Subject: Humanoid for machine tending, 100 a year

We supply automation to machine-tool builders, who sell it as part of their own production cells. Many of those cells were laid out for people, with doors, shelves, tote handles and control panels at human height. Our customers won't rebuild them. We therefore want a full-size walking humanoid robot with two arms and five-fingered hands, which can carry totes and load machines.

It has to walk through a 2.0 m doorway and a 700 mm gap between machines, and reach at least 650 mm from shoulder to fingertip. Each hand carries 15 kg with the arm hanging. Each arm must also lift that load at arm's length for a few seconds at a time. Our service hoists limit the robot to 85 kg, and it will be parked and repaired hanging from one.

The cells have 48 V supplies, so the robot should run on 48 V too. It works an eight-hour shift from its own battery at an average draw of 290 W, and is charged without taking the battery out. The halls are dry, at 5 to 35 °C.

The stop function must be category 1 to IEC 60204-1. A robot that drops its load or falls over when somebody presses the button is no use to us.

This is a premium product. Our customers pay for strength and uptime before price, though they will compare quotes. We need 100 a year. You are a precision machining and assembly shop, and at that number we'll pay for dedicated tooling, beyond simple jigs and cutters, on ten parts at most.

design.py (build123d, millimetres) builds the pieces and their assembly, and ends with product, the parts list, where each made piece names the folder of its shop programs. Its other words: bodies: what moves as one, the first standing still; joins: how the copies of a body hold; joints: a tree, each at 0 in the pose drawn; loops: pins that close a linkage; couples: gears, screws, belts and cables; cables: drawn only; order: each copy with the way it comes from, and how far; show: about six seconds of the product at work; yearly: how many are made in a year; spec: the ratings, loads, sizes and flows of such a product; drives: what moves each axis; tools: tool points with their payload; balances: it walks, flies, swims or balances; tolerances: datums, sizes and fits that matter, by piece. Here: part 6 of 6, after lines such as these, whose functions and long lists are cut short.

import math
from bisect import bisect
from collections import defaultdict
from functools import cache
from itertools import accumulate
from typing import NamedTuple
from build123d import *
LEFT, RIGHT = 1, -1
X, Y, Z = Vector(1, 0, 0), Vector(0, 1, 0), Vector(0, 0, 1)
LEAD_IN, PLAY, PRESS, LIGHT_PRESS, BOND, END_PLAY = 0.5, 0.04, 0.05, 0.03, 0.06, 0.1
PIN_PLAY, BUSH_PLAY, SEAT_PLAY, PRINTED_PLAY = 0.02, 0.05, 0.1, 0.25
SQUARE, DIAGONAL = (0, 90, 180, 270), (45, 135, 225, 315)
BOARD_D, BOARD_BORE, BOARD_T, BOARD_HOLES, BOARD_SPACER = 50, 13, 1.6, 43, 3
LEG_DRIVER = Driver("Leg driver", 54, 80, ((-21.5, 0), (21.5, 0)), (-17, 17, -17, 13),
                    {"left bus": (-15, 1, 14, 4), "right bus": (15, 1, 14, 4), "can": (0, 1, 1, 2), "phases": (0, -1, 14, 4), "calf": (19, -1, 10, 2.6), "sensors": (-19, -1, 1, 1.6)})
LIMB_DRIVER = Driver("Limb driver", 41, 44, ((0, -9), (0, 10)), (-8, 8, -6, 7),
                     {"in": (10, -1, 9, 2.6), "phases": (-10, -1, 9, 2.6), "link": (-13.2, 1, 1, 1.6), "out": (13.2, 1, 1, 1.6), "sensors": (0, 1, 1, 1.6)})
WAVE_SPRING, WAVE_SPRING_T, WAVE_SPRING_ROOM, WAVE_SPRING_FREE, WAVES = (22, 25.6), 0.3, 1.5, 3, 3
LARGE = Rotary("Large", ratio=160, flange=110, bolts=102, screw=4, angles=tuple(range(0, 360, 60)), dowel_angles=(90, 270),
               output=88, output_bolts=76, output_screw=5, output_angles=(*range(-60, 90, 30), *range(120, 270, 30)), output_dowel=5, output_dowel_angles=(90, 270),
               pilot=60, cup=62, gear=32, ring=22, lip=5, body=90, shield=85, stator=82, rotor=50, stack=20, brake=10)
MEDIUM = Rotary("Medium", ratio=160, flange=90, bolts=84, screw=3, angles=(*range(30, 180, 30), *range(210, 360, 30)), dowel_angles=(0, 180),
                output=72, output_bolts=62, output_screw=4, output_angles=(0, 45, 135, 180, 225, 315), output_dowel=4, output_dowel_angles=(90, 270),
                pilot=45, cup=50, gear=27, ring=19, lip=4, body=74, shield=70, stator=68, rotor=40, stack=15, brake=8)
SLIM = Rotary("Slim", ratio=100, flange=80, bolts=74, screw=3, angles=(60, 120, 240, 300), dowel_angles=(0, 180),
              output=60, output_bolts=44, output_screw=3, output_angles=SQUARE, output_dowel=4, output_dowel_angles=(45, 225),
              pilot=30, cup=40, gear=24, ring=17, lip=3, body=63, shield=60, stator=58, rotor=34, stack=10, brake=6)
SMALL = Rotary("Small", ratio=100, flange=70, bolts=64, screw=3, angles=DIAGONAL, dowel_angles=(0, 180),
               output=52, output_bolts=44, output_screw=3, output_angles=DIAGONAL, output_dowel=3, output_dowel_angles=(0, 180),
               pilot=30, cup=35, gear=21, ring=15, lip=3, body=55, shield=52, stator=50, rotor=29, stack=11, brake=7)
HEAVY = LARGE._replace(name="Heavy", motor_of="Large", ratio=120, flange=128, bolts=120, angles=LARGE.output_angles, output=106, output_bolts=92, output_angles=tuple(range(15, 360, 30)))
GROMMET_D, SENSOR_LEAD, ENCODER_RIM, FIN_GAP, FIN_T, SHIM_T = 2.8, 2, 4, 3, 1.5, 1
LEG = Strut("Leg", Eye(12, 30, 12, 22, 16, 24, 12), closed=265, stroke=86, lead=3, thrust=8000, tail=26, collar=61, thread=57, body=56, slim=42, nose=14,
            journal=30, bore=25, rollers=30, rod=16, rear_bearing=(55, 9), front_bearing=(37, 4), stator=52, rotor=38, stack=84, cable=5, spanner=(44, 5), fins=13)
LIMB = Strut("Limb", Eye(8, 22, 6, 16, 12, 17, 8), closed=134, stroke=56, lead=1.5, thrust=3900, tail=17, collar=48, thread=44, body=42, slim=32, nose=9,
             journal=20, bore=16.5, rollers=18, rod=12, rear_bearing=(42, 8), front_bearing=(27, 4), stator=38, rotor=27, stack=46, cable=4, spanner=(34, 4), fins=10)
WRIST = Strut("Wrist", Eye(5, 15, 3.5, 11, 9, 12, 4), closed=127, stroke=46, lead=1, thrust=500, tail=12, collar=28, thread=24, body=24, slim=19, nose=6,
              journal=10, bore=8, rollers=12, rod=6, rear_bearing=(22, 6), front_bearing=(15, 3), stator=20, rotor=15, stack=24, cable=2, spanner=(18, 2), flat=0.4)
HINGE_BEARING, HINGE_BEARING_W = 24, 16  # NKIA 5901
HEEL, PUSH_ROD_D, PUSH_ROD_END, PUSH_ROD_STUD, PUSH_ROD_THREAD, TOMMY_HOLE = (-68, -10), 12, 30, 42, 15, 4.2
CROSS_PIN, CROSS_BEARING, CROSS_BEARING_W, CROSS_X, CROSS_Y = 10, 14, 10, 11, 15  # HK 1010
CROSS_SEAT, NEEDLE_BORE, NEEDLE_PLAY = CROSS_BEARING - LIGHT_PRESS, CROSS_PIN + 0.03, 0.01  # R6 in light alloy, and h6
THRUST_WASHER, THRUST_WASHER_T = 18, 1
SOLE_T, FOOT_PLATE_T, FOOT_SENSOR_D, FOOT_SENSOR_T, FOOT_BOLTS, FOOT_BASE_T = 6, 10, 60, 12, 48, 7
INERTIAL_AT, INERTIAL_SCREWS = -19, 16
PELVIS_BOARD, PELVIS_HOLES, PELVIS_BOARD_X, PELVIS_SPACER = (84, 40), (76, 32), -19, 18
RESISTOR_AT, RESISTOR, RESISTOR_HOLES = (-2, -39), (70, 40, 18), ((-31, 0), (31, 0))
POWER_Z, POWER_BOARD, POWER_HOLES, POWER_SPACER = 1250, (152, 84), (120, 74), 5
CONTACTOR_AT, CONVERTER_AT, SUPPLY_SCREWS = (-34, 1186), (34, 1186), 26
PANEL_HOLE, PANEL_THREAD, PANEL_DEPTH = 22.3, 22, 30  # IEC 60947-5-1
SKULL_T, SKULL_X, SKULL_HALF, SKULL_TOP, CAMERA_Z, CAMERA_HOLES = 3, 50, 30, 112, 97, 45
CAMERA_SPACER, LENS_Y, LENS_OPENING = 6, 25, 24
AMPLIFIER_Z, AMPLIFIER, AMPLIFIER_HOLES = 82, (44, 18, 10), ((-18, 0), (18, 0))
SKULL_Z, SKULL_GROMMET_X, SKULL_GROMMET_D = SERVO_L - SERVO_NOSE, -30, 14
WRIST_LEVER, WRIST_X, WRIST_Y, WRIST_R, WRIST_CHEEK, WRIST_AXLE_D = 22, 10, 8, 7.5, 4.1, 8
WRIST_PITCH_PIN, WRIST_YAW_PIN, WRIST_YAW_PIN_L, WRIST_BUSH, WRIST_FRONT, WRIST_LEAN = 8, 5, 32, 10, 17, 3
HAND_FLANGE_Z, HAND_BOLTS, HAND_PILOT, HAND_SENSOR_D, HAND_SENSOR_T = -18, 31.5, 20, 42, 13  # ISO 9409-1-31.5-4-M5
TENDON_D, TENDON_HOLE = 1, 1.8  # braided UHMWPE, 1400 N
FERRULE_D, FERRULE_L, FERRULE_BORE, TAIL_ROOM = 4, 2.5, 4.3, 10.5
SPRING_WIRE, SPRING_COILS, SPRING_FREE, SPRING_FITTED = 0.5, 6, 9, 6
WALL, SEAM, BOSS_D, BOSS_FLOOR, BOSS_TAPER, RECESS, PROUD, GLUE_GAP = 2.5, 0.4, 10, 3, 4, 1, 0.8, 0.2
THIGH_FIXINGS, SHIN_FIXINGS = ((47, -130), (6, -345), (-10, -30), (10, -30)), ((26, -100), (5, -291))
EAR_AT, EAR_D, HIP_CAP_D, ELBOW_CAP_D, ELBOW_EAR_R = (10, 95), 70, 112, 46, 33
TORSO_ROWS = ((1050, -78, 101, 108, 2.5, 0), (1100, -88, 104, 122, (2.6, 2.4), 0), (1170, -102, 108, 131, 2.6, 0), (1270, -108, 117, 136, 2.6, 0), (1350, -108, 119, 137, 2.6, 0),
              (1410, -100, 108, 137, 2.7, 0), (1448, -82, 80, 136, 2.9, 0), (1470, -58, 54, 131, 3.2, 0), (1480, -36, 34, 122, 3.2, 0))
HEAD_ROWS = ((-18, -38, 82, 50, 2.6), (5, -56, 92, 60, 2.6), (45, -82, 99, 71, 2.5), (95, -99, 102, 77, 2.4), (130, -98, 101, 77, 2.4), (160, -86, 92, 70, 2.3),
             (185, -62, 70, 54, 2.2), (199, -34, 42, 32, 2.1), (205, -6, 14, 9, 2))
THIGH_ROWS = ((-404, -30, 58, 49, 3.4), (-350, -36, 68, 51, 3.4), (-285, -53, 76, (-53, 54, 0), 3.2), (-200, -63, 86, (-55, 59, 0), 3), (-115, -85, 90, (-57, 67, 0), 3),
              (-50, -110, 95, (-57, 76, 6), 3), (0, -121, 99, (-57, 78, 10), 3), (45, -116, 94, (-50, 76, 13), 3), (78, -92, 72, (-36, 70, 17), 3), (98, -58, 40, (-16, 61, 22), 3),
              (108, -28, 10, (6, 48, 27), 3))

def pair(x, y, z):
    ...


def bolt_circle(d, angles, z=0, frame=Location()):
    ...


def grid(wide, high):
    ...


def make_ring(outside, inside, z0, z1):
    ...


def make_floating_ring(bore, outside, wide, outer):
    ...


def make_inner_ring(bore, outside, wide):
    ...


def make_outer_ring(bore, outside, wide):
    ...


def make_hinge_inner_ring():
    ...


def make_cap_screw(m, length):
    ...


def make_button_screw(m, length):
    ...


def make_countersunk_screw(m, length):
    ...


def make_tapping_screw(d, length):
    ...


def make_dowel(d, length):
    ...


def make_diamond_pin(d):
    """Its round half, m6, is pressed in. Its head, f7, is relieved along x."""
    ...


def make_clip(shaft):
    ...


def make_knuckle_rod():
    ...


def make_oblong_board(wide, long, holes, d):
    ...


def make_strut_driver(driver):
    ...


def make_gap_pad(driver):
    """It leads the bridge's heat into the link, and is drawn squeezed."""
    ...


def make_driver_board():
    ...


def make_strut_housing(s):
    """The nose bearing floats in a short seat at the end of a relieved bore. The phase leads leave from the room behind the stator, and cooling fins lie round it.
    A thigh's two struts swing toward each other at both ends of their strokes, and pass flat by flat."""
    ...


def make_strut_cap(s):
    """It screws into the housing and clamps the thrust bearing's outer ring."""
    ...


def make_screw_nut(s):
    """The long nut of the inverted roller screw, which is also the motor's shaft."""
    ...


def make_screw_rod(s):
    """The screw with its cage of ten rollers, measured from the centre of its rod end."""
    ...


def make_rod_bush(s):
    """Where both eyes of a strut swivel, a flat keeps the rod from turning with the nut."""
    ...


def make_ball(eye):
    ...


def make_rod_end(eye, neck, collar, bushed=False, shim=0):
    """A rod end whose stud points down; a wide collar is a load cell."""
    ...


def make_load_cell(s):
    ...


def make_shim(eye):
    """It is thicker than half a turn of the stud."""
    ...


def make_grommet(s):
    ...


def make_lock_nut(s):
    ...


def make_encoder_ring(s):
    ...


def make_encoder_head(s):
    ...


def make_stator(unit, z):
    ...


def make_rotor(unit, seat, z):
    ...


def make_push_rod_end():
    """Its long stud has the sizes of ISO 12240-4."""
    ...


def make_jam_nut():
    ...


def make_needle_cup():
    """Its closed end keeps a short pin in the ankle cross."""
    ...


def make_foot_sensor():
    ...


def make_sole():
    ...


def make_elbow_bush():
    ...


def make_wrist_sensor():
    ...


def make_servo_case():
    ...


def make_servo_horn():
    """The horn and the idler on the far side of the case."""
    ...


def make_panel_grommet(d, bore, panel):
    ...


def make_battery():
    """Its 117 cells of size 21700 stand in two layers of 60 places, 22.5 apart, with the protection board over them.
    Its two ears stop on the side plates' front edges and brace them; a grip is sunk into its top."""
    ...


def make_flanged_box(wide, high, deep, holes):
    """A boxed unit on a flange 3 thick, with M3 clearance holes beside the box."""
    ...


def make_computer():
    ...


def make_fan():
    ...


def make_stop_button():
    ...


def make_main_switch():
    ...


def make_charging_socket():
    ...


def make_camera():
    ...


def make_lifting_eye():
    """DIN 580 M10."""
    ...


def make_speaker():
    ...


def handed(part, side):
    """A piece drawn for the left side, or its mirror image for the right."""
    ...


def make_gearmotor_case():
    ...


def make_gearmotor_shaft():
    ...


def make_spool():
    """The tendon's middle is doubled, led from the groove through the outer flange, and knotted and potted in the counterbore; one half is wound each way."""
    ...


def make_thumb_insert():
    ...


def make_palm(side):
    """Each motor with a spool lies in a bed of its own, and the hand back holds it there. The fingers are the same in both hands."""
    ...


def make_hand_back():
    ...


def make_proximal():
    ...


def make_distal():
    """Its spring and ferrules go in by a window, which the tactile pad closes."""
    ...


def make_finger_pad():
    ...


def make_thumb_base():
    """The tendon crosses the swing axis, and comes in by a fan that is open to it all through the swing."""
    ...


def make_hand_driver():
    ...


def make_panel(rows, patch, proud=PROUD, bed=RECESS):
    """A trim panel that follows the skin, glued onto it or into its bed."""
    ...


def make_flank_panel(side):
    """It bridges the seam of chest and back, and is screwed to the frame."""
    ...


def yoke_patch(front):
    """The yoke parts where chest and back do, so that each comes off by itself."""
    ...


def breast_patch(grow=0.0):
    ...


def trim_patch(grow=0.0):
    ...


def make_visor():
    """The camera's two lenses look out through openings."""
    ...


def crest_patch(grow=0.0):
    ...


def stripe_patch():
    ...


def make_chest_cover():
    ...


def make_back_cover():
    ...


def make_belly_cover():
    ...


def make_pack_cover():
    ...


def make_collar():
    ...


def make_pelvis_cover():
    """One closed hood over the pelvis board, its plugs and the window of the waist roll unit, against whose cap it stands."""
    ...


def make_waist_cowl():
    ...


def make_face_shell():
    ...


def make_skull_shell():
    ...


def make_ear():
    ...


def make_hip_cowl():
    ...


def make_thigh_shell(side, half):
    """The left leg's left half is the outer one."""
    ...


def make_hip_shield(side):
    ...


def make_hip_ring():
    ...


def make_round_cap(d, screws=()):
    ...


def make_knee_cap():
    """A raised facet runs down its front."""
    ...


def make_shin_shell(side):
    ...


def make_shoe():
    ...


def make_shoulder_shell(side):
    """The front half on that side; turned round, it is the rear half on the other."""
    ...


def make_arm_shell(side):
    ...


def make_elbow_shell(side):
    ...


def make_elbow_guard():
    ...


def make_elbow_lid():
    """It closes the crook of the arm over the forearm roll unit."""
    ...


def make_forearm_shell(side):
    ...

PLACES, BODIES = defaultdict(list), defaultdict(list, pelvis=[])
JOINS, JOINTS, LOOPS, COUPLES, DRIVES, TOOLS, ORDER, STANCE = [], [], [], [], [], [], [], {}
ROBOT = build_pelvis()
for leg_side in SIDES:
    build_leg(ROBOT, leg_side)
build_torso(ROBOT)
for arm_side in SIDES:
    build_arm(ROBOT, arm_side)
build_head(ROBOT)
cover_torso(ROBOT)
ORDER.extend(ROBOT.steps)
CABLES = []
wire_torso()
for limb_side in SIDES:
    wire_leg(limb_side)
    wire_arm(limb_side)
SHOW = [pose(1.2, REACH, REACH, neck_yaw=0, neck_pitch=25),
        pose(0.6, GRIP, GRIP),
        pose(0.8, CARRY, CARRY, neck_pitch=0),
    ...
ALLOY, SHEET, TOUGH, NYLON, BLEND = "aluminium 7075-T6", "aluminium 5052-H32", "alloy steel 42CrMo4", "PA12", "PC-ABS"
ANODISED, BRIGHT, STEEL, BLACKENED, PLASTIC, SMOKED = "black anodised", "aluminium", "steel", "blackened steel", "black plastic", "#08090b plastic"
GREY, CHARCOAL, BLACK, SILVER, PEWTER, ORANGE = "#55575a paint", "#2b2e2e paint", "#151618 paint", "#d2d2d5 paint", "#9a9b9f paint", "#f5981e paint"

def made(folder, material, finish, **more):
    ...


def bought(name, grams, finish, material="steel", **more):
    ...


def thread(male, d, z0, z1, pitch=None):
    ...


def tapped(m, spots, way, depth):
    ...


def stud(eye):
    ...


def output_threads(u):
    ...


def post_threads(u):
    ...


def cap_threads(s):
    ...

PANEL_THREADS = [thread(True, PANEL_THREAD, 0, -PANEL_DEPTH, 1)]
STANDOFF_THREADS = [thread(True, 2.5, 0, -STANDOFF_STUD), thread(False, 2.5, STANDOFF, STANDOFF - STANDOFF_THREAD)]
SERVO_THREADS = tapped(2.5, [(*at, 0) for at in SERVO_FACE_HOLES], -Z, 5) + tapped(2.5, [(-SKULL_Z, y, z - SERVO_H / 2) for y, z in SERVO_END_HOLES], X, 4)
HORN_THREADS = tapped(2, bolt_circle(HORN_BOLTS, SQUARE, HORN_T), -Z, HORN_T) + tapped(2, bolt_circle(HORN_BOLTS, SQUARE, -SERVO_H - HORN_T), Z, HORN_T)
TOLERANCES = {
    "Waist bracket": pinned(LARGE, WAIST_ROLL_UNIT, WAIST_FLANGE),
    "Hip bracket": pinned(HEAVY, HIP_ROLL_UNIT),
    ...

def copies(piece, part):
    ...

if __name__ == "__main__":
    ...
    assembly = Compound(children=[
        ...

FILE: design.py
        *copies("Leg shim", make_shim(LEG.eye)),  # Leg shim
        *copies("Limb strut housing", make_strut_housing(LIMB)),  # Limb strut housing
        *copies("Limb strut cap", make_strut_cap(LIMB)),  # Limb strut cap
        *copies("Limb screw nut", make_screw_nut(LIMB)),  # Limb screw nut
        *copies("Limb screw rod", make_screw_rod(LIMB)),  # Limb screw rod
        *copies("Limb strut stator", make_stator(LIMB, LIMB.motor)),  # Limb strut stator
        *copies("Limb strut rotor", make_rotor(LIMB, LIMB.journal + 1.5, LIMB.motor)),  # Limb strut rotor
        *copies("Limb thrust bearing outer ring", make_outer_ring(LIMB.journal, *LIMB.rear_bearing)),  # Limb thrust bearing outer ring
        *copies("Limb thrust bearing inner ring", make_inner_ring(LIMB.journal, *LIMB.rear_bearing)),  # Limb thrust bearing inner ring
        *copies("Limb nose bearing outer ring", make_floating_ring(LIMB.journal, *LIMB.front_bearing, outer=True)),  # Limb nose bearing outer ring
        *copies("Limb nose bearing inner ring", make_floating_ring(LIMB.journal, *LIMB.front_bearing, outer=False)),  # Limb nose bearing inner ring
        *copies("Limb lock nut", make_lock_nut(LIMB)),  # Limb lock nut
        *copies("Limb encoder ring", make_encoder_ring(LIMB)),  # Limb encoder ring
        *copies("Limb encoder head", make_encoder_head(LIMB)),  # Limb encoder head
        *copies("Limb grommet", make_grommet(LIMB)),  # Limb grommet
        *copies("Limb rod bush", make_rod_bush(LIMB)),  # Limb rod bush
        *copies("Limb rod end", make_rod_end(LIMB.eye, LIMB.eye.neck, LIMB.rod, bushed=True)),  # Limb rod end
        *copies("Limb load cell", make_load_cell(LIMB)),  # Limb load cell
        *copies("Limb shim", make_shim(LIMB.eye)),  # Limb shim
        *copies("Wrist strut housing", make_strut_housing(WRIST)),  # Wrist strut housing
        *copies("Wrist strut cap", make_strut_cap(WRIST)),  # Wrist strut cap
        *copies("Wrist screw nut", make_screw_nut(WRIST)),  # Wrist screw nut
        *copies("Wrist screw rod", make_screw_rod(WRIST)),  # Wrist screw rod
        *copies("Wrist strut stator", make_stator(WRIST, WRIST.motor)),  # Wrist strut stator
        *copies("Wrist strut rotor", make_rotor(WRIST, WRIST.journal + 1.5, WRIST.motor)),  # Wrist strut rotor
        *copies("Wrist thrust bearing outer ring", make_outer_ring(WRIST.journal, *WRIST.rear_bearing)),  # Wrist thrust bearing outer ring
        *copies("Wrist thrust bearing inner ring", make_inner_ring(WRIST.journal, *WRIST.rear_bearing)),  # Wrist thrust bearing inner ring
        *copies("Wrist nose bearing outer ring", make_floating_ring(WRIST.journal, *WRIST.front_bearing, outer=True)),  # Wrist nose bearing outer ring
        *copies("Wrist nose bearing inner ring", make_floating_ring(WRIST.journal, *WRIST.front_bearing, outer=False)),  # Wrist nose bearing inner ring
        *copies("Wrist lock nut", make_lock_nut(WRIST)),  # Wrist lock nut
        *copies("Wrist encoder ring", make_encoder_ring(WRIST)),  # Wrist encoder ring
        *copies("Wrist encoder head", make_encoder_head(WRIST)),  # Wrist encoder head
        *copies("Wrist grommet", make_grommet(WRIST)),  # Wrist grommet
        *copies("Wrist rod bush", make_rod_bush(WRIST)),  # Wrist rod bush
        *copies("Wrist rod end", make_rod_end(WRIST.eye, WRIST.eye.neck, WRIST.rod, shim=SHIM_T)),  # Wrist rod end
        *copies("Wrist load cell", make_load_cell(WRIST)),  # Wrist load cell
        *copies("Wrist shim", make_shim(WRIST.eye)),  # Wrist shim
        *copies("Wrist rod end ball", make_ball(WRIST.eye)),  # Wrist rod end ball
        *copies("Wrist load cell ball", make_ball(WRIST.eye)),  # Wrist load cell ball
        *copies("Push rod end", make_push_rod_end()),  # Push rod end

        *copies("Push rod ball", make_ball(LIMB.eye)),  # Push rod ball
        *copies("Jam nut", make_jam_nut()),  # Jam nut
        *copies("Hinge bearing outer ring", make_outer_ring(LEG.eye.pin, HINGE_BEARING, HINGE_BEARING_W)),  # Hinge bearing outer ring
        *copies("Hinge bearing inner ring", make_hinge_inner_ring()),  # Hinge bearing inner ring
        *copies("Needle bush", make_ring(CROSS_BEARING, NEEDLE_BORE, 0, CROSS_BEARING_W)),  # Needle bush
        *copies("Needle cup", make_needle_cup()),  # Needle cup
        *copies("Thrust washer", make_ring(THRUST_WASHER, CROSS_PIN + BUSH_PLAY, 0, THRUST_WASHER_T)),  # Thrust washer
        *copies("Elbow bush", make_elbow_bush()),  # Elbow bush
        *copies("Wrist bush", make_ring(WRIST_BUSH + LIGHT_PRESS, WRIST_PITCH_PIN + PIN_PLAY, 0, WRIST_CHEEK - END_PLAY)),  # Wrist bush
        *copies("Driver board", make_driver_board()),  # Driver board
        *copies("Leg driver", make_strut_driver(LEG_DRIVER)),  # Leg driver
        *copies("Limb driver", make_strut_driver(LIMB_DRIVER)),  # Limb driver
        *copies("Power board", make_oblong_board(*POWER_BOARD, grid(*POWER_HOLES), 3.2)),  # Power board
        *copies("Pelvis board", make_oblong_board(*PELVIS_BOARD, grid(*PELVIS_HOLES), 3.2)),  # Pelvis board
        *copies("Leg driver pad", make_gap_pad(LEG_DRIVER)),  # Leg driver pad
        *copies("Limb driver pad", make_gap_pad(LIMB_DRIVER)),  # Limb driver pad
        *copies("Board spacer", make_ring(5, 2.7, 0, BOARD_SPACER)),  # Board spacer
        *copies("Power board spacer", make_ring(6, 3.2, 0, POWER_SPACER)),  # Power board spacer
        *copies("Pelvis board spacer", make_ring(6, 3.2, 0, PELVIS_SPACER)),  # Pelvis board spacer
        *copies("Camera spacer", make_ring(6, 3.2, 0, CAMERA_SPACER)),  # Camera spacer
        *copies("Battery", make_battery()),  # Battery
        *copies("Computer", make_computer()),  # Computer
        *copies("Contactor", make_flanged_box(62, 34, 42, [(-SUPPLY_SCREWS, 0), (SUPPLY_SCREWS, 0)])),  # Contactor
        *copies("Converter", make_flanged_box(62, 34, 20, [(-SUPPLY_SCREWS, 0), (SUPPLY_SCREWS, 0)])),  # Converter
        *copies("Brake resistor", make_flanged_box(*RESISTOR, RESISTOR_HOLES)),  # Brake resistor
        *copies("Inertial sensor", make_flanged_box(40, 24, 13, [(-INERTIAL_SCREWS, 0), (INERTIAL_SCREWS, 0)])),  # Inertial sensor
        *copies("Fan", make_fan()),  # Fan
        *copies("Stop button", make_stop_button()),  # Stop button
        *copies("Main switch", make_main_switch()),  # Main switch
        *copies("Charging socket", make_charging_socket()),  # Charging socket
        *copies("Ring nut", make_ring(29, PANEL_THREAD, -WALL - 5, -WALL)),  # Ring nut
        *copies("Depth camera", make_camera()),  # Depth camera
        *copies("Skull grommet", make_panel_grommet(SKULL_GROMMET_D, 8, SKULL_T)),  # Skull grommet
        *copies("Speaker", make_speaker()),  # Speaker
        *copies("Amplifier", make_flanged_box(*AMPLIFIER, AMPLIFIER_HOLES)),  # Amplifier
        *copies("Neck servo", make_servo_case()),  # Neck servo
        *copies("Neck servo horn", make_servo_horn()),  # Neck servo horn
        *copies("Foot force sensor", make_foot_sensor()),  # Foot force sensor
        *copies("Wrist force sensor", make_wrist_sensor()),  # Wrist force sensor
        *copies("Lifting eye", make_lifting_eye()),  # Lifting eye
        *copies("Finger motor", make_gearmotor_case()),  # Finger motor
        *copies("Finger motor shaft", make_gearmotor_shaft()),  # Finger motor shaft
        *copies("Hand driver", make_hand_driver()),  # Hand driver
        *copies("Tactile pad", make_finger_pad()),  # Tactile pad
        *copies("Spool", make_spool()),  # Spool
        *copies("Ferrule", make_ring(FERRULE_D, TENDON_D, 0, FERRULE_L)),  # Ferrule
        *copies("Tendon spring", make_ring(FERRULE_D, FERRULE_D - 2 * SPRING_WIRE, 0, SPRING_FITTED)),  # Tendon spring
        *copies("Knuckle rod", make_knuckle_rod()),  # Knuckle rod
        *copies("Thumb insert", make_thumb_insert()),  # Thumb insert
        *copies("Hand back", make_hand_back()),  # Hand back
        *copies("Thumb base", make_thumb_base()),  # Thumb base
        *copies("Finger phalanx", make_proximal()),  # Finger phalanx
        *copies("Thumb phalanx", make_proximal()),  # Thumb phalanx
        *copies("Finger tip", make_distal()),  # Finger tip
        *copies("Thumb tip", make_distal()),  # Thumb tip
        *copies("Chest cover", make_chest_cover()),  # Chest cover
        *copies("Back cover", make_back_cover()),  # Back cover
        *copies("Belly cover", make_belly_cover()),  # Belly cover
        *copies("Pack cover", make_pack_cover()),  # Pack cover
        *copies("Collar", make_collar()),  # Collar
        *copies("Pelvis cover", make_pelvis_cover()),  # Pelvis cover
        *copies("Waist cowl", make_waist_cowl()),  # Waist cowl
        *copies("Face shell", make_face_shell()),  # Face shell
        *copies("Skull shell", make_skull_shell()),  # Skull shell
        *copies("Ear", make_ear()),  # Ear
        *copies("Hip cowl", make_hip_cowl()),  # Hip cowl
        *copies("Hip ring", make_hip_ring()),  # Hip ring
        *copies("Knee cap", make_knee_cap()),  # Knee cap
        *copies("Shoe", make_shoe()),  # Shoe
        *copies("Elbow guard", make_elbow_guard()),  # Elbow guard
        *copies("Elbow lid", make_elbow_lid()),  # Elbow lid
        *copies("Hip cap", make_round_cap(HIP_CAP_D - 22 - SEAM, THIGH_FIXINGS[2:])),  # Hip cap
        *copies("Elbow cap", make_round_cap(ELBOW_CAP_D)),  # Elbow cap
        *copies("Yoke panel", make_panel(TORSO_ROWS, yoke_patch(True), 2, bed=0)),  # Yoke panel
        *copies("Breast panel", make_panel(TORSO_ROWS, breast_patch())),  # Breast panel
        *copies("Breast trim", make_panel(TORSO_ROWS, trim_patch())),  # Breast trim
        *copies("Crest", make_panel(HEAD_ROWS, crest_patch())),  # Crest
        *copies("Visor", make_visor()),  # Visor
        *copies("Left palm", make_palm(LEFT)),  # Left palm
        *copies("Left flank panel", make_flank_panel(LEFT)),  # Left flank panel
        *copies("Left yoke tail", handed(make_panel(TORSO_ROWS, yoke_patch(False), 2, bed=0), LEFT)),  # Left yoke tail
        *copies("Left outer thigh shell", make_thigh_shell(LEFT, LEFT)),  # Left outer thigh shell
        *copies("Left inner thigh shell", make_thigh_shell(LEFT, RIGHT)),  # Left inner thigh shell
        *copies("Left hip shield", make_hip_shield(LEFT)),  # Left hip shield
        *copies("Left thigh stripe", handed(make_panel(THIGH_ROWS, stripe_patch(), 2.6, bed=0), LEFT)),  # Left thigh stripe
        *copies("Shin shell left", make_shin_shell(LEFT)),  # Shin shell left
        *copies("Shoulder shell left", make_shoulder_shell(LEFT)),  # Shoulder shell left
        *copies("Arm shell left", make_arm_shell(LEFT)),  # Arm shell left
        *copies("Elbow shell left", make_elbow_shell(LEFT)),  # Elbow shell left
        *copies("Forearm shell left", make_forearm_shell(LEFT)),  # Forearm shell left
        *copies("Right palm", make_palm(RIGHT)),  # Right palm
        *copies("Right flank panel", make_flank_panel(RIGHT)),  # Right flank panel
        *copies("Right yoke tail", handed(make_panel(TORSO_ROWS, yoke_patch(False), 2, bed=0), RIGHT)),  # Right yoke tail
        *copies("Right outer thigh shell", make_thigh_shell(RIGHT, LEFT)),  # Right outer thigh shell
        *copies("Right inner thigh shell", make_thigh_shell(RIGHT, RIGHT)),  # Right inner thigh shell
        *copies("Right hip shield", make_hip_shield(RIGHT)),  # Right hip shield
        *copies("Right thigh stripe", handed(make_panel(THIGH_ROWS, stripe_patch(), 2.6, bed=0), RIGHT)),  # Right thigh stripe
        *copies("Shin shell right", make_shin_shell(RIGHT)),  # Shin shell right
        *copies("Shoulder shell right", make_shoulder_shell(RIGHT)),  # Shoulder shell right
        *copies("Arm shell right", make_arm_shell(RIGHT)),  # Arm shell right
        *copies("Elbow shell right", make_elbow_shell(RIGHT)),  # Elbow shell right
        *copies("Forearm shell right", make_forearm_shell(RIGHT)),  # Forearm shell right
        *copies("Sole", make_sole()),  # Sole
        *copies("Button screw M2.5x4", make_button_screw(2.5, 4)),  # Button screw M2.5x4
        *copies("Button screw M3x6", make_button_screw(3, 6)),  # Button screw M3x6
        *copies("Button screw M3x8", make_button_screw(3, 8)),  # Button screw M3x8
        *copies("Button screw M3x12", make_button_screw(3, 12)),  # Button screw M3x12
        *copies("Button screw M4x10", make_button_screw(4, 10)),  # Button screw M4x10
        *copies("Button screw M5x12", make_button_screw(5, 12)),  # Button screw M5x12
        *copies("Button screw M5x16", make_button_screw(5, 16)),  # Button screw M5x16
        *copies("Cap screw M2.5x12", make_cap_screw(2.5, 12)),  # Cap screw M2.5x12
        *copies("Cap screw M2.5x6", make_cap_screw(2.5, 6)),  # Cap screw M2.5x6
        *copies("Cap screw M2.5x8", make_cap_screw(2.5, 8)),  # Cap screw M2.5x8
        *copies("Cap screw M2.5x10", make_cap_screw(2.5, 10)),  # Cap screw M2.5x10
        *copies("Cap screw M2x6", make_cap_screw(2, 6)),  # Cap screw M2x6
        *copies("Cap screw M3x10", make_cap_screw(3, 10)),  # Cap screw M3x10
        *copies("Cap screw M3x12", make_cap_screw(3, 12)),  # Cap screw M3x12
        *copies("Cap screw M3x25", make_cap_screw(3, 25)),  # Cap screw M3x25
        *copies("Cap screw M3x30", make_cap_screw(3, 30)),  # Cap screw M3x30
        *copies("Cap screw M3x50", make_cap_screw(3, 50)),  # Cap screw M3x50
        *copies("Cap screw M4x12", make_cap_screw(4, 12)),  # Cap screw M4x12
        *copies("Cap screw M4x16", make_cap_screw(4, 16)),  # Cap screw M4x16
        *copies("Cap screw M4x20", make_cap_screw(4, 20)),  # Cap screw M4x20
        *copies("Cap screw M4x30", make_cap_screw(4, 30)),  # Cap screw M4x30
        *copies("Cap screw M4x35", make_cap_screw(4, 35)),  # Cap screw M4x35
        *copies("Cap screw M5x16", make_cap_screw(5, 16)),  # Cap screw M5x16
        *copies("Cap screw M5x20", make_cap_screw(5, 20)),  # Cap screw M5x20
        *copies("Cap screw M5x25", make_cap_screw(5, 25)),  # Cap screw M5x25
        *copies("Cap screw M6x25", make_cap_screw(6, 25)),  # Cap screw M6x25
        *copies("Countersunk screw M5x20", make_countersunk_screw(5, 20)),  # Countersunk screw M5x20
        *copies("Countersunk screw M6x16", make_countersunk_screw(6, 16)),  # Countersunk screw M6x16
        *copies("Diamond pin 3x6", make_diamond_pin(3)),  # Diamond pin 3x6
        *copies("Diamond pin 4x8", make_diamond_pin(4)),  # Diamond pin 4x8
        *copies("Diamond pin 5x10", make_diamond_pin(5)),  # Diamond pin 5x10
        *copies("Dowel 10x20", make_dowel(CROSS_PIN - NEEDLE_PLAY, 20)),  # Dowel 10x20
        *copies("Dowel 10x40", make_dowel(CROSS_PIN - NEEDLE_PLAY, 40)),  # Dowel 10x40
        *copies("Dowel 12x70", make_dowel(12, 70)),  # Dowel 12x70
        *copies("Dowel 2x5", make_dowel(2, 5)),  # Dowel 2x5
        *copies("Dowel 3x12", make_dowel(3, 12)),  # Dowel 3x12
        *copies("Dowel 3x16", make_dowel(3, 16)),  # Dowel 3x16
        *copies("Dowel 4x16", make_dowel(4, 16)),  # Dowel 4x16
        *copies("Dowel 6x20", make_dowel(6, 20)),  # Dowel 6x20
        *copies("Dowel 8x20", make_dowel(8, 20)),  # Dowel 8x20
        *copies("Dowel 8x60", make_dowel(8, 60)),  # Dowel 8x60
        *copies("Pull dowel 5x32", make_dowel(WRIST_YAW_PIN, WRIST_YAW_PIN_L)),  # Pull dowel 5x32
        *copies("E-clip 2.3", make_clip(3)),  # E-clip 2.3
        *copies("E-clip 4", make_clip(5)),  # E-clip 4
        *copies("E-clip 6", make_clip(8)),  # E-clip 6
        *copies("E-clip 9", make_clip(12)),  # E-clip 9
        *copies("Insert M3x6", make_ring(4, 3, -6, 0)),  # Insert M3x6
        *copies("Tapping screw 2.2x9.5", make_tapping_screw(2.2, 9.5)),  # Tapping screw 2.2x9.5
        *copies("Tapping screw 2.9x16", make_tapping_screw(2.9, 16)),  # Tapping screw 2.9x16
        *copies("Tapping screw 2.9x19", make_tapping_screw(2.9, 19)),  # Tapping screw 2.9x19
        *copies("Tapping screw 2.9x9.5", make_tapping_screw(2.9, 9.5)),  # Tapping screw 2.9x9.5
    ])

product = {
    "name": "Full-size bipedal humanoid robot",
    "yearly": 100,
    # The dowels are the hardened kind, ISO 8734, which has the sizes of ISO 2338
    "pieces": {
        "Pelvis plate": made("pelvis_plate", ALLOY, ANODISED),
        "Waist saddle": made("waist_saddle", ALLOY, ANODISED),
        "Waist bracket": made("waist_bracket", ALLOY, ANODISED),
        "Base plate": made("base_plate", ALLOY, ANODISED),
        "Side plate": made("side_plate", ALLOY, ANODISED),
        "Top plate": made("top_plate", ALLOY, ANODISED),
        "Battery rail": made("battery_rail", ALLOY, ANODISED),
        "Hip bracket": made("hip_bracket", ALLOY, ANODISED),
        "Hip yoke": made("hip_yoke", ALLOY, ANODISED),
        "Thigh plate": made("thigh_plate", ALLOY, ANODISED),
        "Thigh block": made("thigh_block", ALLOY, ANODISED),
        "Shank": made("shank", ALLOY, ANODISED),
        "Foot bracket": made("foot_bracket", ALLOY, ANODISED),
        "Shoulder bracket": made("shoulder_bracket", ALLOY, ANODISED),
        "Shoulder yoke": made("shoulder_yoke", ALLOY, ANODISED),
        "Arm head": made("arm_head", ALLOY, ANODISED),
        "Arm plate": made("arm_plate", ALLOY, ANODISED),
        "Elbow link": made("elbow_link", ALLOY, ANODISED),
        "Forearm frame": made("forearm_frame", ALLOY, ANODISED),
        "Wrist bracket": made("wrist_bracket", ALLOY, ANODISED),
        "Neck yoke": made("neck_yoke", ALLOY, ANODISED),
        "Rocker": made("rocker", ALLOY, ANODISED),
        "Foot plate": made("foot_plate", ALLOY, ANODISED),
        "Back plate": made("back_plate", SHEET, ANODISED),
        "Skull bracket": made("skull_bracket", SHEET, ANODISED),
        "Ankle cross": made("ankle_cross", TOUGH, BLACKENED),
        "Wrist cross": made("wrist_cross", "phosphor bronze", "bronze"),
        "Rocker axle": made("rocker_axle", "case-hardening steel 16MnCr5", BLACKENED),
        "Rocker cap": made("rocker_cap", ALLOY, BRIGHT),
        "Push rod": made("push_rod", ALLOY, ANODISED),
        "Ankle axle": made("ankle_axle", TOUGH, BLACKENED),
        "Wrist axle": made("wrist_axle", TOUGH, BLACKENED),
        "Wrist pin": made("wrist_pin", TOUGH, BLACKENED),
        "Pin 12x76": made("pin_12x76", TOUGH, BLACKENED),
        "Hinge cap": made("hinge_cap", TOUGH, BLACKENED),
        "Hinge spacer": made("hinge_spacer", TOUGH, BLACKENED),
        "Pin 12x34": made("pin_12x34", TOUGH, BLACKENED),
        "Pin 8x62": made("pin_8x62", TOUGH, BLACKENED),
        "Pin 8x22": made("pin_8x22", TOUGH, BLACKENED),
        "Pin 5x39": made("pin_5x39", TOUGH, BLACKENED),
        "Heavy housing": made("heavy_housing", ALLOY, ANODISED),
        "Heavy reducer ring": bought("strain wave reducer, hat type, size 25, ratio 120, with a wide crossed roller bearing for 480 N m and lip seal", 780, BLACKENED),
        "Heavy reducer output": bought("strain wave reducer, hat type, size 25, ratio 120, with a wide crossed roller bearing for 480 N m and lip seal", 950, BLACKENED, threads=output_threads(HEAVY)),
        "Heavy wave generator": bought("strain wave reducer, hat type, size 25, ratio 120, with a wide crossed roller bearing for 480 N m and lip seal", 100, STEEL),
        "Large housing": made("large_housing", ALLOY, ANODISED),
        "Large rotor shaft": made("large_rotor_shaft", TOUGH, BLACKENED),
        "Large end shield": made("large_end_shield", ALLOY, BRIGHT),
        "Large wire tube": made("large_wire_tube", "stainless steel 304", "stainless steel"),
        "Large rear cap": made("large_rear_cap", NYLON, BLACK),
        "Large hooded cap": made("large_hooded_cap", NYLON, BLACK),
        "Large reducer ring": bought("strain wave reducer, hat type, size 25, ratio 160, with crossed roller bearing and lip seal", 620, BLACKENED),
        "Large reducer output": bought("strain wave reducer, hat type, size 25, ratio 160, with crossed roller bearing and lip seal", 590, BLACKENED, threads=output_threads(LARGE)),
        "Large wave generator": bought("strain wave reducer, hat type, size 25, ratio 160, with crossed roller bearing and lip seal", 100, STEEL),
        "Large stator": bought("frameless motor 82 x 20, 48 V, 3 N m peak", 380, "copper"),
        "Large rotor": bought("frameless motor 82 x 20, 48 V, 3 N m peak", 130, STEEL),
        "Large brake": bought("spring-applied brake 2 N m, 48 V 5 W", 170, STEEL, threads=post_threads(LARGE)),
        "Large brake disc": bought("spring-applied brake 2 N m, 48 V 5 W", 15, STEEL),
        "Medium housing": made("medium_housing", ALLOY, ANODISED),
        "Medium rotor shaft": made("medium_rotor_shaft", TOUGH, BLACKENED),
        "Medium end shield": made("medium_end_shield", ALLOY, BRIGHT),
        "Medium wire tube": made("medium_wire_tube", "stainless steel 304", "stainless steel"),
        "Medium rear cap": made("medium_rear_cap", NYLON, BLACK),
        "Medium hooded cap": made("medium_hooded_cap", NYLON, BLACK),
        "Medium reducer ring": bought("strain wave reducer, hat type, size 20, ratio 160, with crossed roller bearing and lip seal", 390, BLACKENED),
        "Medium reducer output": bought("strain wave reducer, hat type, size 20, ratio 160, with crossed roller bearing and lip seal", 360, BLACKENED, threads=output_threads(MEDIUM)),
        "Medium wave generator": bought("strain wave reducer, hat type, size 20, ratio 160, with crossed roller bearing and lip seal", 60, STEEL),
        "Medium stator": bought("frameless motor 68 x 15, 48 V, 1.6 N m peak", 210, "copper"),
        "Medium rotor": bought("frameless motor 68 x 15, 48 V, 1.6 N m peak", 70, STEEL),
        "Medium brake": bought("spring-applied brake 1 N m, 48 V 5 W", 100, STEEL, threads=post_threads(MEDIUM)),
        "Medium brake disc": bought("spring-applied brake 1 N m, 48 V 5 W", 15, STEEL),
        "Slim housing": made("slim_housing", ALLOY, ANODISED),
        "Slim rotor shaft": made("slim_rotor_shaft", TOUGH, BLACKENED),
        "Slim end shield": made("slim_end_shield", ALLOY, BRIGHT),
        "Slim wire tube": made("slim_wire_tube", "stainless steel 304", "stainless steel"),
        "Slim rear cap": made("slim_rear_cap", NYLON, BLACK),
        "Slim reducer ring": bought("strain wave reducer, hat type, size 17, ratio 100, with crossed roller bearing and lip seal", 280, BLACKENED),
        "Slim reducer output": bought("strain wave reducer, hat type, size 17, ratio 100, with crossed roller bearing and lip seal", 260, BLACKENED, threads=output_threads(SLIM)),
        "Slim wave generator": bought("strain wave reducer, hat type, size 17, ratio 100, with crossed roller bearing and lip seal", 40, STEEL),
        "Slim stator": bought("frameless motor 58 x 10, 48 V, 1.1 N m peak", 120, "copper"),
        "Slim rotor": bought("frameless motor 58 x 10, 48 V, 1.1 N m peak", 40, STEEL),
        "Slim brake": bought("spring-applied brake 0.7 N m, 48 V 5 W", 65, STEEL, threads=post_threads(SLIM)),
        "Slim brake disc": bought("spring-applied brake 0.7 N m, 48 V 5 W", 15, STEEL),
        "Small housing": made("small_housing", ALLOY, ANODISED),
        "Small rotor shaft": made("small_rotor_shaft", TOUGH, BLACKENED),
        "Small end shield": made("small_end_shield", ALLOY, BRIGHT),
        "Small wire tube": made("small_wire_tube", "stainless steel 304", "stainless steel"),
        "Small rear cap": made("small_rear_cap", NYLON, BLACK),
        "Small reducer ring": bought("strain wave reducer, hat type, size 14, ratio 100, with crossed roller bearing and lip seal", 200, BLACKENED),
        "Small reducer output": bought("strain wave reducer, hat type, size 14, ratio 100, with crossed roller bearing and lip seal", 185, BLACKENED, threads=output_threads(SMALL)),
        "Small wave generator": bought("strain wave reducer, hat type, size 14, ratio 100, with crossed roller bearing and lip seal", 25, STEEL),
        "Small stator": bought("frameless motor 50 x 11, 48 V, 0.55 N m peak", 85, "copper"),
        "Small rotor": bought("frameless motor 50 x 11, 48 V, 0.55 N m peak", 28, STEEL),
        "Small brake": bought("spring-applied brake 0.4 N m, 48 V 5 W", 50, STEEL, threads=post_threads(SMALL)),
        "Small brake disc": bought("spring-applied brake 0.4 N m, 48 V 5 W", 15, STEEL),
        "Shaft bearing outer ring": {"bought": "BEARING 6803"},
        "Shaft bearing inner ring": {"bought": "BEARING 6803"},
        "Floating bearing outer ring": bought("sealed thin ball bearing 6803 2RS", 5, STEEL),
        "Floating bearing inner ring": bought("sealed thin ball bearing 6803 2RS", 3, STEEL),
        "Wave spring": bought(f"wave spring washer 22 x 25.6 x 0.3, free height {WAVE_SPRING_FREE}, 30 N as fitted", 0.3, STEEL, "spring steel", flexible=True),
        "Retaining ring": bought("light single-turn retaining ring without lugs for a bore of 26, 2.2 x 0.65", 0.8, STEEL, "spring steel", flexible=True),
        "Shaft seal": bought("NBR lip seal 15 x 21 x 3", 1, "black rubber", "rubber"),
        "Tube guide": bought("flanged polymer plain bearing 12 x 13 x 3", 0.2, "white plastic", "POM"),
        "Standoff": bought("steel hexagon spacer M2.5 x 5, male and female", 0.7, STEEL, threads=STANDOFF_THREADS),
        "Harness grommet": bought("slit push-in rubber grommet 10 x 18 for a panel of 2.5", 1.5, "black rubber", "rubber"),
        "Yaw bearing outer ring": bought("sealed crossed roller bearing with mounting holes 45 x 90 x 12, for 210 N m", 190, BLACKENED),
        "Yaw bearing inner ring": bought("sealed crossed roller bearing with mounting holes 45 x 90 x 12, for 210 N m", 210, BLACKENED),
        "Yaw spacer": made("yaw_spacer", ALLOY, ANODISED),
        "Lead sleeve": bought("rubber cable sleeve 3.6 x 6.5", 0.1, "black rubber", "rubber"),
        "Tube bush": bought("nylon edge bush for a tube 12 x 10", 0.2, "white plastic", "PA6"),
        "Tube end bush": bought("nylon push-on end bush for a tube of 12, throat 10.8", 0.2, "white plastic", "PA6"),
        "Motor encoder ring": bought("reflective code disc 15 x 24.4, 576 lines on a track of 22", 1.5, BRIGHT, "aluminium"),
        "Output encoder ring": bought("diametric magnet ring 12 x 17, NdFeB N42SH", 1.3, STEEL),
        "Leg strut housing": made("leg_strut_housing", ALLOY, ANODISED, threads=[thread(False, LEG.thread, LEG.tail + 3.2, LEG.bearing_at - 2.5, 1)]),
        "Leg strut cap": made("leg_strut_cap", ALLOY, ANODISED, threads=cap_threads(LEG)),
        "Leg screw nut": bought("inverted planetary roller screw 15 x 3, 10 rollers", 215, STEEL, threads=[thread(True, LEG.journal, LEG.nut_at, LEG.bearing_at, 1)]),
        "Leg screw rod": bought("inverted planetary roller screw 15 x 3, 10 rollers", 390, "chrome", threads=[thread(False, LEG.eye.thread, -LEG.eye.neck, -LEG.eye.neck - LEG.eye.thread - 2)]),
        "Leg strut stator": bought("frameless motor 52 x 84, 48 V, 1.8 N m rated, 4.9 N m peak", 560, "copper"),
        "Leg strut rotor": bought("frameless motor 52 x 84, 48 V, 1.8 N m rated, 4.9 N m peak", 210, STEEL),
        "Leg thrust bearing outer ring": bought("four-point contact bearing 30 x 55 x 9", 59.5, STEEL),
        "Leg thrust bearing inner ring": bought("four-point contact bearing 30 x 55 x 9", 25.5, STEEL),
        "Leg nose bearing outer ring": bought("thin ball bearing 6706", 5, STEEL),
        "Leg nose bearing inner ring": bought("thin ball bearing 6706", 3.5, STEEL),
        "Leg lock nut": bought("slotted lock nut M30x1", 12, STEEL, threads=[thread(False, LEG.journal, LEG.nut_at + 2, LEG.bearing_at, 1)]),
        "Leg encoder ring": bought("two-track nonius magnet ring 30 x 38", 5, STEEL),
        "Leg encoder head": bought("absolute ring encoder read head 30, SPI, with a turn counter on a backup cell, 3.3 V", 4, "green plastic", "FR4"),
        "Leg grommet": bought("rubber cable sleeve 2 x 12.5", 0.1, "black rubber", "rubber"),
        "Leg rod bush": bought("dry bush 16 x 18 with wiper", 6, "bronze", "bronze"),
        "Leg rod end": bought("bushed rod end 12, male", 110, STEEL, threads=[stud(LEG.eye)]),
        "Leg load cell": bought("in-line load cell with amplifier and bushed eye 12", 130, STEEL, threads=[thread(True, LEG.eye.thread, LEG.tail, LEG.floor)]),
        "Leg shim": bought("laminated shim washer 12 x 24 x 1, in leaves of 0.025", 2.6, STEEL, "stainless steel"),
        "Limb strut housing": made("limb_strut_housing", ALLOY, ANODISED, threads=[thread(False, LIMB.thread, LIMB.tail + 3.2, LIMB.bearing_at - 2.5, 1)]),
        "Limb strut cap": made("limb_strut_cap", ALLOY, ANODISED, threads=cap_threads(LIMB)),
        "Limb screw nut": bought("inverted planetary roller screw 10 x 1.5, 10 rollers", 68, STEEL, threads=[thread(True, LIMB.journal, LIMB.nut_at, LIMB.bearing_at, 1)]),
        "Limb screw rod": bought("inverted planetary roller screw 10 x 1.5, 10 rollers", 105, "chrome", threads=[thread(False, LIMB.eye.thread, -LIMB.eye.neck, -LIMB.eye.neck - LIMB.eye.thread - 2)]),
        "Limb strut stator": bought("frameless motor 38 x 46, 48 V, 0.45 N m rated, 1.2 N m peak", 172, "copper"),
        "Limb strut rotor": bought("frameless motor 38 x 46, 48 V, 0.45 N m rated, 1.2 N m peak", 70, STEEL),
        "Limb thrust bearing outer ring": bought("four-point contact bearing 20 x 42 x 8", 33.6, STEEL),
        "Limb thrust bearing inner ring": bought("four-point contact bearing 20 x 42 x 8", 14.4, STEEL),
        "Limb nose bearing outer ring": bought("thin ball bearing 6704", 3.5, STEEL),
        "Limb nose bearing inner ring": bought("thin ball bearing 6704", 2.5, STEEL),
        "Limb lock nut": bought("slotted lock nut M20x1", 6, STEEL, threads=[thread(False, LIMB.journal, LIMB.nut_at + 2, LIMB.bearing_at, 1)]),
        "Limb encoder ring": bought("two-track nonius magnet ring 20 x 28", 3, STEEL),
        "Limb encoder head": bought("absolute ring encoder read head 20, SPI, with a turn counter on a backup cell, 3.3 V", 3, "green plastic", "FR4"),
        "Limb grommet": bought("rubber cable sleeve 2 x 8.5", 0.1, "black rubber", "rubber"),
        "Limb rod bush": bought("dry bush 12 x 14 with wiper", 3, "bronze", "bronze"),
        "Limb rod end": bought("bushed rod end 8, male", 28, STEEL, threads=[stud(LIMB.eye)]),
        "Limb load cell": bought("in-line load cell with amplifier and bushed eye 8", 36, STEEL, threads=[thread(True, LIMB.eye.thread, LIMB.tail, LIMB.floor)]),
        "Limb shim": bought("laminated shim washer 8 x 16 x 1, in leaves of 0.025", 1.2, STEEL, "stainless steel"),
        "Wrist strut housing": made("wrist_strut_housing", ALLOY, ANODISED, threads=[thread(False, WRIST.thread, WRIST.tail + 3.2, WRIST.bearing_at - 2.5, 1)]),
        "Wrist strut cap": made("wrist_strut_cap", ALLOY, ANODISED, threads=cap_threads(WRIST)),
        "Wrist screw nut": bought("inverted planetary roller screw 5 x 1, 10 rollers", 20, STEEL, threads=[thread(True, WRIST.journal, WRIST.nut_at, WRIST.bearing_at, 1)]),
        "Wrist screw rod": bought("inverted planetary roller screw 5 x 1, 10 rollers", 23, "chrome", threads=[thread(False, WRIST.eye.thread, -WRIST.eye.neck, -WRIST.eye.neck - WRIST.eye.thread - 2)]),
        "Wrist strut stator": bought("frameless motor 20 x 24, 48 V, 0.1 N m peak", 21, "copper"),
        "Wrist strut rotor": bought("frameless motor 20 x 24, 48 V, 0.1 N m peak", 13, STEEL),
        "Wrist thrust bearing outer ring": bought("four-point contact bearing 10 x 22 x 6", 7.0, STEEL),
        "Wrist thrust bearing inner ring": bought("four-point contact bearing 10 x 22 x 6", 3.0, STEEL),
        "Wrist nose bearing outer ring": bought("thin ball bearing 6700", 0.9, STEEL),
        "Wrist nose bearing inner ring": bought("thin ball bearing 6700", 0.6, STEEL),
        "Wrist lock nut": bought("slotted lock nut M10x1", 2, STEEL, threads=[thread(False, WRIST.journal, WRIST.nut_at + 2, WRIST.bearing_at, 1)]),
        "Wrist encoder ring": bought("two-track nonius magnet ring 10 x 18", 2, STEEL),
        "Wrist encoder head": bought("absolute ring encoder read head 10, SPI, with a turn counter on a backup cell, 3.3 V", 1.5, "green plastic", "FR4"),
        "Wrist grommet": bought("rubber cable sleeve 2 x 4.5", 0.1, "black rubber", "rubber"),
        "Wrist rod bush": bought("dry bush 6 x 8 with a flat", 1, "bronze", "bronze"),
        "Wrist rod end": bought("spherical rod end 5, male", 3, STEEL, threads=[stud(WRIST.eye)]),
        "Wrist load cell": bought("in-line load cell with amplifier and spherical eye 5", 4, STEEL, threads=[thread(True, WRIST.eye.thread, WRIST.tail, WRIST.floor)]),
        "Wrist shim": bought("laminated shim washer 4 x 8 x 1, in leaves of 0.025", 0.3, STEEL, "stainless steel"),
        "Wrist rod end ball": bought("spherical rod end 5, male", 3, STEEL),
        "Wrist load cell ball": bought("in-line load cell with amplifier and spherical eye 5", 3, STEEL),
        "Push rod end": bought("wide-angle rod end 8, male", 23, STEEL, threads=[thread(True, LIMB.eye.thread, -LIMB.eye.neck, -PUSH_ROD_STUD)]),
        "Push rod ball": bought("wide-angle rod end 8, male", 10, STEEL),
        "Jam nut": {"bought": "ISO4035 M8"},
        "Hinge bearing outer ring": bought("needle and angular contact bearing NKIA 5901", 28, STEEL),
        "Hinge bearing inner ring": bought("needle and angular contact bearing NKIA 5901", 12, STEEL),
        "Needle bush": bought("drawn cup needle bush HK 1010", 4, STEEL),
        "Needle cup": bought("drawn cup needle bush with closed end BK 1012", 5, STEEL),
        "Thrust washer": bought("self-lubricating polymer thrust washer 10 x 18 x 1, for 80 MPa", 0.3, "#55575a plastic", "PA6"),
        "Elbow bush": bought("flanged bronze bush 8 x 12 x 13", 8, "bronze", "bronze"),
        "Wrist bush": bought("bronze bush 8 x 10 x 4", 1, "bronze", "bronze"),
        "Driver board": made("driver_board", "FR4", "green plastic"),
        "Leg driver": made("leg_driver", "FR4", "green plastic"),
        "Limb driver": made("limb_driver", "FR4", "green plastic"),
        "Power board": made("power_board", "FR4", "green plastic"),
        "Pelvis board": made("pelvis_board", "FR4", "green plastic"),

        "Leg driver pad": bought("self-adhesive thermal gap pad 34 x 30 x 3.5, conductivity 6", 10, "grey rubber", "rubber"),
        "Limb driver pad": bought("self-adhesive thermal gap pad 16 x 13 x 3.5, conductivity 6", 2, "grey rubber", "rubber"),
        "Board spacer": bought("spacer 2.7 x 5 x 3", 0.2, BRIGHT, "aluminium"),
        "Power board spacer": bought("spacer 3.2 x 6 x 5", 0.4, BRIGHT, "aluminium"),
        "Pelvis board spacer": bought("spacer 3.2 x 6 x 18", 1, BRIGHT, "aluminium"),
        "Camera spacer": bought("spacer 3.2 x 6 x 6", 0.4, BRIGHT, "aluminium"),
        "Battery": bought("lithium-ion battery 13S9P of 21700 cells of 5.5 Ah, 48 V 2330 Wh, with protection board, thermistor, keyed plugs and a fuse in each lead", 12000, BRIGHT, "aluminium"),
        "Computer": bought("embedded computer 100 TOPS with heat sink, 12 V 40 W", 700, ANODISED, "aluminium"),
        "Contactor": bought("DC contactor 48 V 100 A, coil 48 V 3 W", 160, PLASTIC, "PA6"),
        "Converter": bought("DC-DC converter 48 V to 12 V, 200 W", 110, BRIGHT, "aluminium"),
        "Brake resistor": bought("aluminium-housed brake resistor 2.2 ohm, for pulses of 1500 J, with a thermostat that opens at 100 C and a thermal fuse", 105, BRIGHT, "aluminium"),
        "Inertial sensor": bought("inertial sensor with CAN, 48 V", 25, ANODISED, "aluminium"),
        "Fan": bought("fan 50 x 10, 12 V 1.5 W", 20, PLASTIC, "PBT"),
        "Stop button": bought("emergency stop button 22 mm, two break contacts", 45, "red plastic", "PA6", threads=PANEL_THREADS),
        "Main switch": bought("latching push button 22 mm, 60 V 1 A", 30, "stainless steel", threads=PANEL_THREADS),
        "Charging socket": bought("keyed two-pole panel socket 22 mm, 60 V 40 A", 30, PLASTIC, "PA6", threads=PANEL_THREADS),
        "Ring nut": bought("ring nut M22x1", 3, PLASTIC, "PA6", threads=[thread(False, PANEL_THREAD, -WALL, -WALL - 5, 1)]),
        "Depth camera": bought("stereo depth and colour camera 90 x 25 x 25 with microphones, USB 5 V", 72, ANODISED, "aluminium", threads=tapped(3, pair(0, CAMERA_HOLES / 2, 0), X, 6)),
        "Skull grommet": bought("push-in rubber grommet 8 x 14 for a panel of 3", 1, "black rubber", "rubber"),
        "Speaker": bought("loudspeaker 28 mm, 8 ohm 2 W", 8, PLASTIC, "ABS"),
        "Amplifier": bought("USB sound module with a class D stereo amplifier, 5 V, 2 x 1.4 W into 8 ohm", 8, PLASTIC, "ABS"),
        "Neck servo": bought("geared servo 28.5 x 46.5 x 34 with idler and CAN, 12 V, 4.8 N m peak", 74, PLASTIC, "aluminium", threads=SERVO_THREADS),
        "Neck servo horn": bought("geared servo 28.5 x 46.5 x 34 with idler and CAN, 12 V, 4.8 N m peak", 8, BRIGHT, "aluminium", threads=HORN_THREADS),
        "Foot force sensor": bought("six-axis force sensor 60 x 12 with CAN, 48 V", 130, ANODISED, "aluminium", threads=tapped(5, bolt_circle(FOOT_BOLTS, SQUARE + DIAGONAL), Z, FOOT_SENSOR_T)),
        "Wrist force sensor": bought("six-axis force sensor 42 x 13 with lead-through and CAN, 48 V", 55, ANODISED, "aluminium", threads=tapped(5, bolt_circle(HAND_BOLTS, DIAGONAL), -Z, 9)),
        "Lifting eye": bought("lifting eye bolt DIN 580 M10", 90, STEEL, threads=[thread(True, 10, 0, -17)]),
        "Finger motor": bought("self-locking worm gear motor 16 mm with encoder, steel gears of module 0.5, 12 V 8 W, 0.55 N m rated, 0.9 N m peak", 46.5, BLACKENED),
        "Finger motor shaft": bought("self-locking worm gear motor 16 mm with encoder, steel gears of module 0.5, 12 V 8 W, 0.55 N m rated, 0.9 N m peak", 1.5, STEEL),
        "Hand driver": bought("six-channel DC motor controller with CAN, 48 V in, 12 V out", 8, "green plastic", "FR4"),
        "Tactile pad": bought("tactile sensor pad 9 x 16", 0.3, PLASTIC, "PET"),
        "Spool": made("spool", ALLOY, BRIGHT),
        "Ferrule": bought("brass crimp stop sleeve 1 x 4 x 2.5", 0.25, "brass", "brass"),
        "Tendon spring": made("tendon_spring", "spring steel", STEEL),
        "Knuckle rod": made("knuckle_rod", "stainless steel 304", "stainless steel"),
        "Thumb insert": made("thumb_insert", ALLOY, BRIGHT),
        "Hand back": made("hand_back", NYLON, SILVER),
        "Thumb base": made("thumb_base", NYLON, BLACK),
        "Finger phalanx": made("phalanx", NYLON, SILVER),
        "Thumb phalanx": made("phalanx", NYLON, BLACK),
        "Finger tip": made("finger_tip", NYLON, GREY),
        "Thumb tip": made("finger_tip", NYLON, BLACK),
        "Chest cover": made("chest_cover", BLEND, GREY),
        "Back cover": made("back_cover", BLEND, GREY),
        "Belly cover": made("belly_cover", NYLON, CHARCOAL),
        "Pack cover": made("pack_cover", BLEND, BLACK),
        "Collar": made("collar", NYLON, GREY),
        "Pelvis cover": made("pelvis_cover", NYLON, BLACK),
        "Waist cowl": made("waist_cowl", NYLON, BLACK),
        "Face shell": made("face_shell", NYLON, GREY),
        "Skull shell": made("skull_shell", NYLON, GREY),
        "Ear": made("ear", NYLON, PEWTER),
        "Hip cowl": made("hip_cowl", NYLON, BLACK),
        "Hip ring": made("hip_ring", NYLON, PEWTER),
        "Knee cap": made("knee_cap", NYLON, GREY),
        "Shoe": made("shoe", NYLON, ORANGE),
        "Elbow guard": made("elbow_guard", NYLON, ORANGE),
        "Elbow lid": made("elbow_lid", NYLON, ORANGE),
        "Hip cap": made("hip_cap", NYLON, BLACK),
        "Elbow cap": made("elbow_cap", NYLON, ORANGE),
        "Yoke panel": made("yoke_panel", NYLON, ORANGE),
        "Breast panel": made("breast_panel", NYLON, ORANGE),
        "Breast trim": made("breast_trim", NYLON, SILVER),
        "Crest": made("crest", NYLON, CHARCOAL),
        "Visor": made("visor", "resin", SMOKED),
        "Left palm": made("left_palm", NYLON, BLACK),
        "Left flank panel": made("left_flank_panel", NYLON, ORANGE),
        "Left yoke tail": made("left_yoke_tail", NYLON, ORANGE),
        "Left outer thigh shell": made("left_outer_thigh_shell", BLEND, GREY),
        "Left inner thigh shell": made("left_inner_thigh_shell", NYLON, GREY),
        "Left hip shield": made("left_hip_shield", NYLON, BLACK),
        "Left thigh stripe": made("left_thigh_stripe", NYLON, SILVER),
        "Shin shell left": made("shin_shell_left", BLEND, GREY),
        "Shoulder shell left": made("shoulder_shell_left", NYLON, SILVER),
        "Arm shell left": made("arm_shell_left", NYLON, SILVER),
        "Elbow shell left": made("elbow_shell_left", NYLON, SILVER),
        "Forearm shell left": made("forearm_shell_left", NYLON, SILVER),
        "Right palm": made("right_palm", NYLON, BLACK),
        "Right flank panel": made("right_flank_panel", NYLON, ORANGE),
        "Right yoke tail": made("right_yoke_tail", NYLON, ORANGE),
        "Right outer thigh shell": made("right_outer_thigh_shell", BLEND, GREY),
        "Right inner thigh shell": made("right_inner_thigh_shell", NYLON, GREY),
        "Right hip shield": made("right_hip_shield", NYLON, BLACK),
        "Right thigh stripe": made("right_thigh_stripe", NYLON, SILVER),
        "Shin shell right": made("shin_shell_right", BLEND, GREY),
        "Shoulder shell right": made("shoulder_shell_right", NYLON, SILVER),
        "Arm shell right": made("arm_shell_right", NYLON, SILVER),
        "Elbow shell right": made("elbow_shell_right", NYLON, SILVER),
        "Forearm shell right": made("forearm_shell_right", NYLON, SILVER),
        "Sole": made("sole", "rubber NR", "black rubber"),
        "Button screw M2.5x4": {"bought": "ISO7380 M2.5x4"},
        "Button screw M3x6": {"bought": "ISO7380 M3x6"},
        "Button screw M3x8": {"bought": "ISO7380 M3x8"},
        "Button screw M3x12": {"bought": "ISO7380 M3x12"},
        "Button screw M4x10": {"bought": "ISO7380 M4x10"},
        "Button screw M5x12": {"bought": "ISO7380 M5x12"},
        "Button screw M5x16": {"bought": "ISO7380 M5x16"},
        "Cap screw M2.5x12": {"bought": "ISO4762 M2.5x12"},
        "Cap screw M2.5x6": {"bought": "ISO4762 M2.5x6"},
        "Cap screw M2.5x8": {"bought": "ISO4762 M2.5x8"},
        "Cap screw M2.5x10": {"bought": "ISO4762 M2.5x10"},
        "Cap screw M2x6": {"bought": "ISO4762 M2x6"},
        "Cap screw M3x10": {"bought": "ISO4762 M3x10"},
        "Cap screw M3x12": {"bought": "ISO4762 M3x12"},
        "Cap screw M3x25": {"bought": "ISO4762 M3x25"},
        "Cap screw M3x30": {"bought": "ISO4762 M3x30"},
        "Cap screw M3x50": {"bought": "ISO4762 M3x50"},
        "Cap screw M4x12": {"bought": "ISO4762 M4x12"},
        "Cap screw M4x16": {"bought": "ISO4762 M4x16"},
        "Cap screw M4x20": {"bought": "ISO4762 M4x20"},
        "Cap screw M4x30": {"bought": "ISO4762 M4x30"},
        "Cap screw M4x35": {"bought": "ISO4762 M4x35"},
        "Cap screw M5x16": {"bought": "ISO4762 M5x16"},
        "Cap screw M5x20": {"bought": "ISO4762 M5x20"},
        "Cap screw M5x25": {"bought": "ISO4762 M5x25"},
        "Cap screw M6x25": {"bought": "ISO4762 M6x25"},
        "Countersunk screw M5x20": {"bought": "ISO10642 M5x20"},
        "Countersunk screw M6x16": {"bought": "ISO10642 M6x16"},
        "Diamond pin 3x6": bought("hardened diamond locating pin 3 x 6, shank m6, head f7", 0.3, STEEL),
        "Diamond pin 4x8": bought("hardened diamond locating pin 4 x 8, shank m6, head f7", 0.7, STEEL),
        "Diamond pin 5x10": bought("hardened diamond locating pin 5 x 10, shank m6, head f7", 1.3, STEEL),
        "Dowel 10x20": bought("hardened and ground dowel pin 10 h6 x 20", 12, STEEL),
        "Dowel 10x40": bought("hardened and ground dowel pin 10 h6 x 40", 25, STEEL),
        "Dowel 12x70": {"bought": "ISO2338 12x70"},
        "Dowel 2x5": {"bought": "ISO2338 2x5"},
        "Dowel 3x12": {"bought": "ISO2338 3x12"},
        "Dowel 3x16": {"bought": "ISO2338 3x16"},
        "Dowel 4x16": {"bought": "ISO2338 4x16"},
        "Dowel 6x20": {"bought": "ISO2338 6x20"},
        "Dowel 8x20": {"bought": "ISO2338 8x20"},
        "Dowel 8x60": {"bought": "ISO2338 8x60"},
        "Pull dowel 5x32": bought("hardened pull dowel pin DIN 7979, 5 x 32", 4.5, STEEL),
        "E-clip 2.3": {"bought": "DIN6799 2.3"},
        "E-clip 4": {"bought": "DIN6799 4"},
        "E-clip 6": {"bought": "DIN6799 6"},
        "E-clip 9": {"bought": "DIN6799 9"},
        "Insert M3x6": {"bought": "INSERT M3x6"},
        "Tapping screw 2.2x9.5": {"bought": "TAPPING 2.2x9.5"},
        "Tapping screw 2.9x16": {"bought": "TAPPING 2.9x16"},
        "Tapping screw 2.9x19": {"bought": "TAPPING 2.9x19"},
        "Tapping screw 2.9x9.5": {"bought": "TAPPING 2.9x9.5"},
    },
    "bodies": BODIES,
    "joins": JOINS,  # glue on a round metal seat is retaining compound
    "joints": JOINTS,
    "loops": LOOPS,
    "couples": COUPLES,
    "drives": DRIVES,
    "tools": TOOLS,
    "balances": True,
    # Rails
    #   48 V drive bus: battery (13S9P, 80 A fuse), contactor, power board; 50 A to the pelvis board, 15 A to the waist yaw, to each arm and to the brake resistor.
    #     Pelvis board: 30 A to each leg's two leg drivers, 15 A to each pair of hip units and to the waist roll, 1 A to the inertial sensor.
    #     Each leg driver: 15 A to a calf. Each limb driver: 5 A to the wire of 0.5 mm2 beyond it.
    #   48 V service: battery, 10 A fuse in it; it feeds the converter, the contactor's coil (1 A fuse), and behind 2 A the precharge and the power board's own 12 V.
    #   12 V from the converter: computer behind 5 A, neck servos behind 5 A and the stop relay. 12 V, 1 A on the power board: stop circuit, relays and fans.
    #   12 V and 3.3 V on each driver: gates, controller and sensors. 5 V, 1 A from each of two USB ports of the computer: camera and amplifier.
    # The main switch turns the battery's protection board on; the charging socket reaches the cells through that board.
    # Stop button, category 1 of IEC 60204-1: it tells the computer at once, which sets the load down and crouches. Each break contact starts a timer of its own,
    #   and after about 3 s either timer drops the contactor, the precharge and the neck relay, whatever the computer does. The rotary units' brakes close.
    #   The struts have no brakes: their drivers live on the sinking motors' current and brake with the windings. The robot is parked on a hoist by its lifting eyes.
    # Above 58 V the power board's chopper puts the brake resistor on the drive bus. If the chopper sticks on, its 22 A blow the 15 A fuse;
    #   the resistor's thermostat lies in the feed of both stop channels, so that it drops the contactor, and its thermal fuse backs up both.
    # Bus cables (plus, minus, CAN) run from socket to socket, one cable to a plug. Each of the six CAN lines has 120 ohm at its two ends:
    #   each leg: power board, pelvis board, hip roll, hip yaw, knee, outer calf, inner calf, hip pitch, with a short stub to the foot force sensor;
    #   each arm: power board, shoulder pitch, shoulder roll, arm yaw, elbow, forearm roll, both wrist struts, wrist force sensor, hand driver;
    #   pelvis: power board, pelvis board with the inertial sensor, waist roll; torso: waist yaw, power board, neck servos.
    # Rotary units: the phase leads go to J2 and the brake lead to J4 of the unit's own driver board. An optical encoder reads the motor's code disc,
    #   and an angle sensor the magnet ring on the wire tube, which gives the joint's angle at power-up.
    # Struts: the phase leads go to J2, and encoder and load cell by one sensor lead to J3, of a driver on the link. Its backup cell keeps the encoder counting turns while the bus is off.
    # Hands: each finger motor has two leads, and each tactile pad one screened lead, to the hand driver; the encoder leads run with the motor's
    # Head: the two servos share a lead from the power board, camera and amplifier have a USB lead each, and each speaker two cores from the amplifier. Each fan has its plug on the power board.
    "cables": CABLES,
    "tolerances": TOLERANCES,
    "order": ORDER,
    "show": SHOW,
    "spec": {"size": [None, None, 1750], "grams": 75000, "volts": 48, "run_hours": 8, "watts": 290},
}
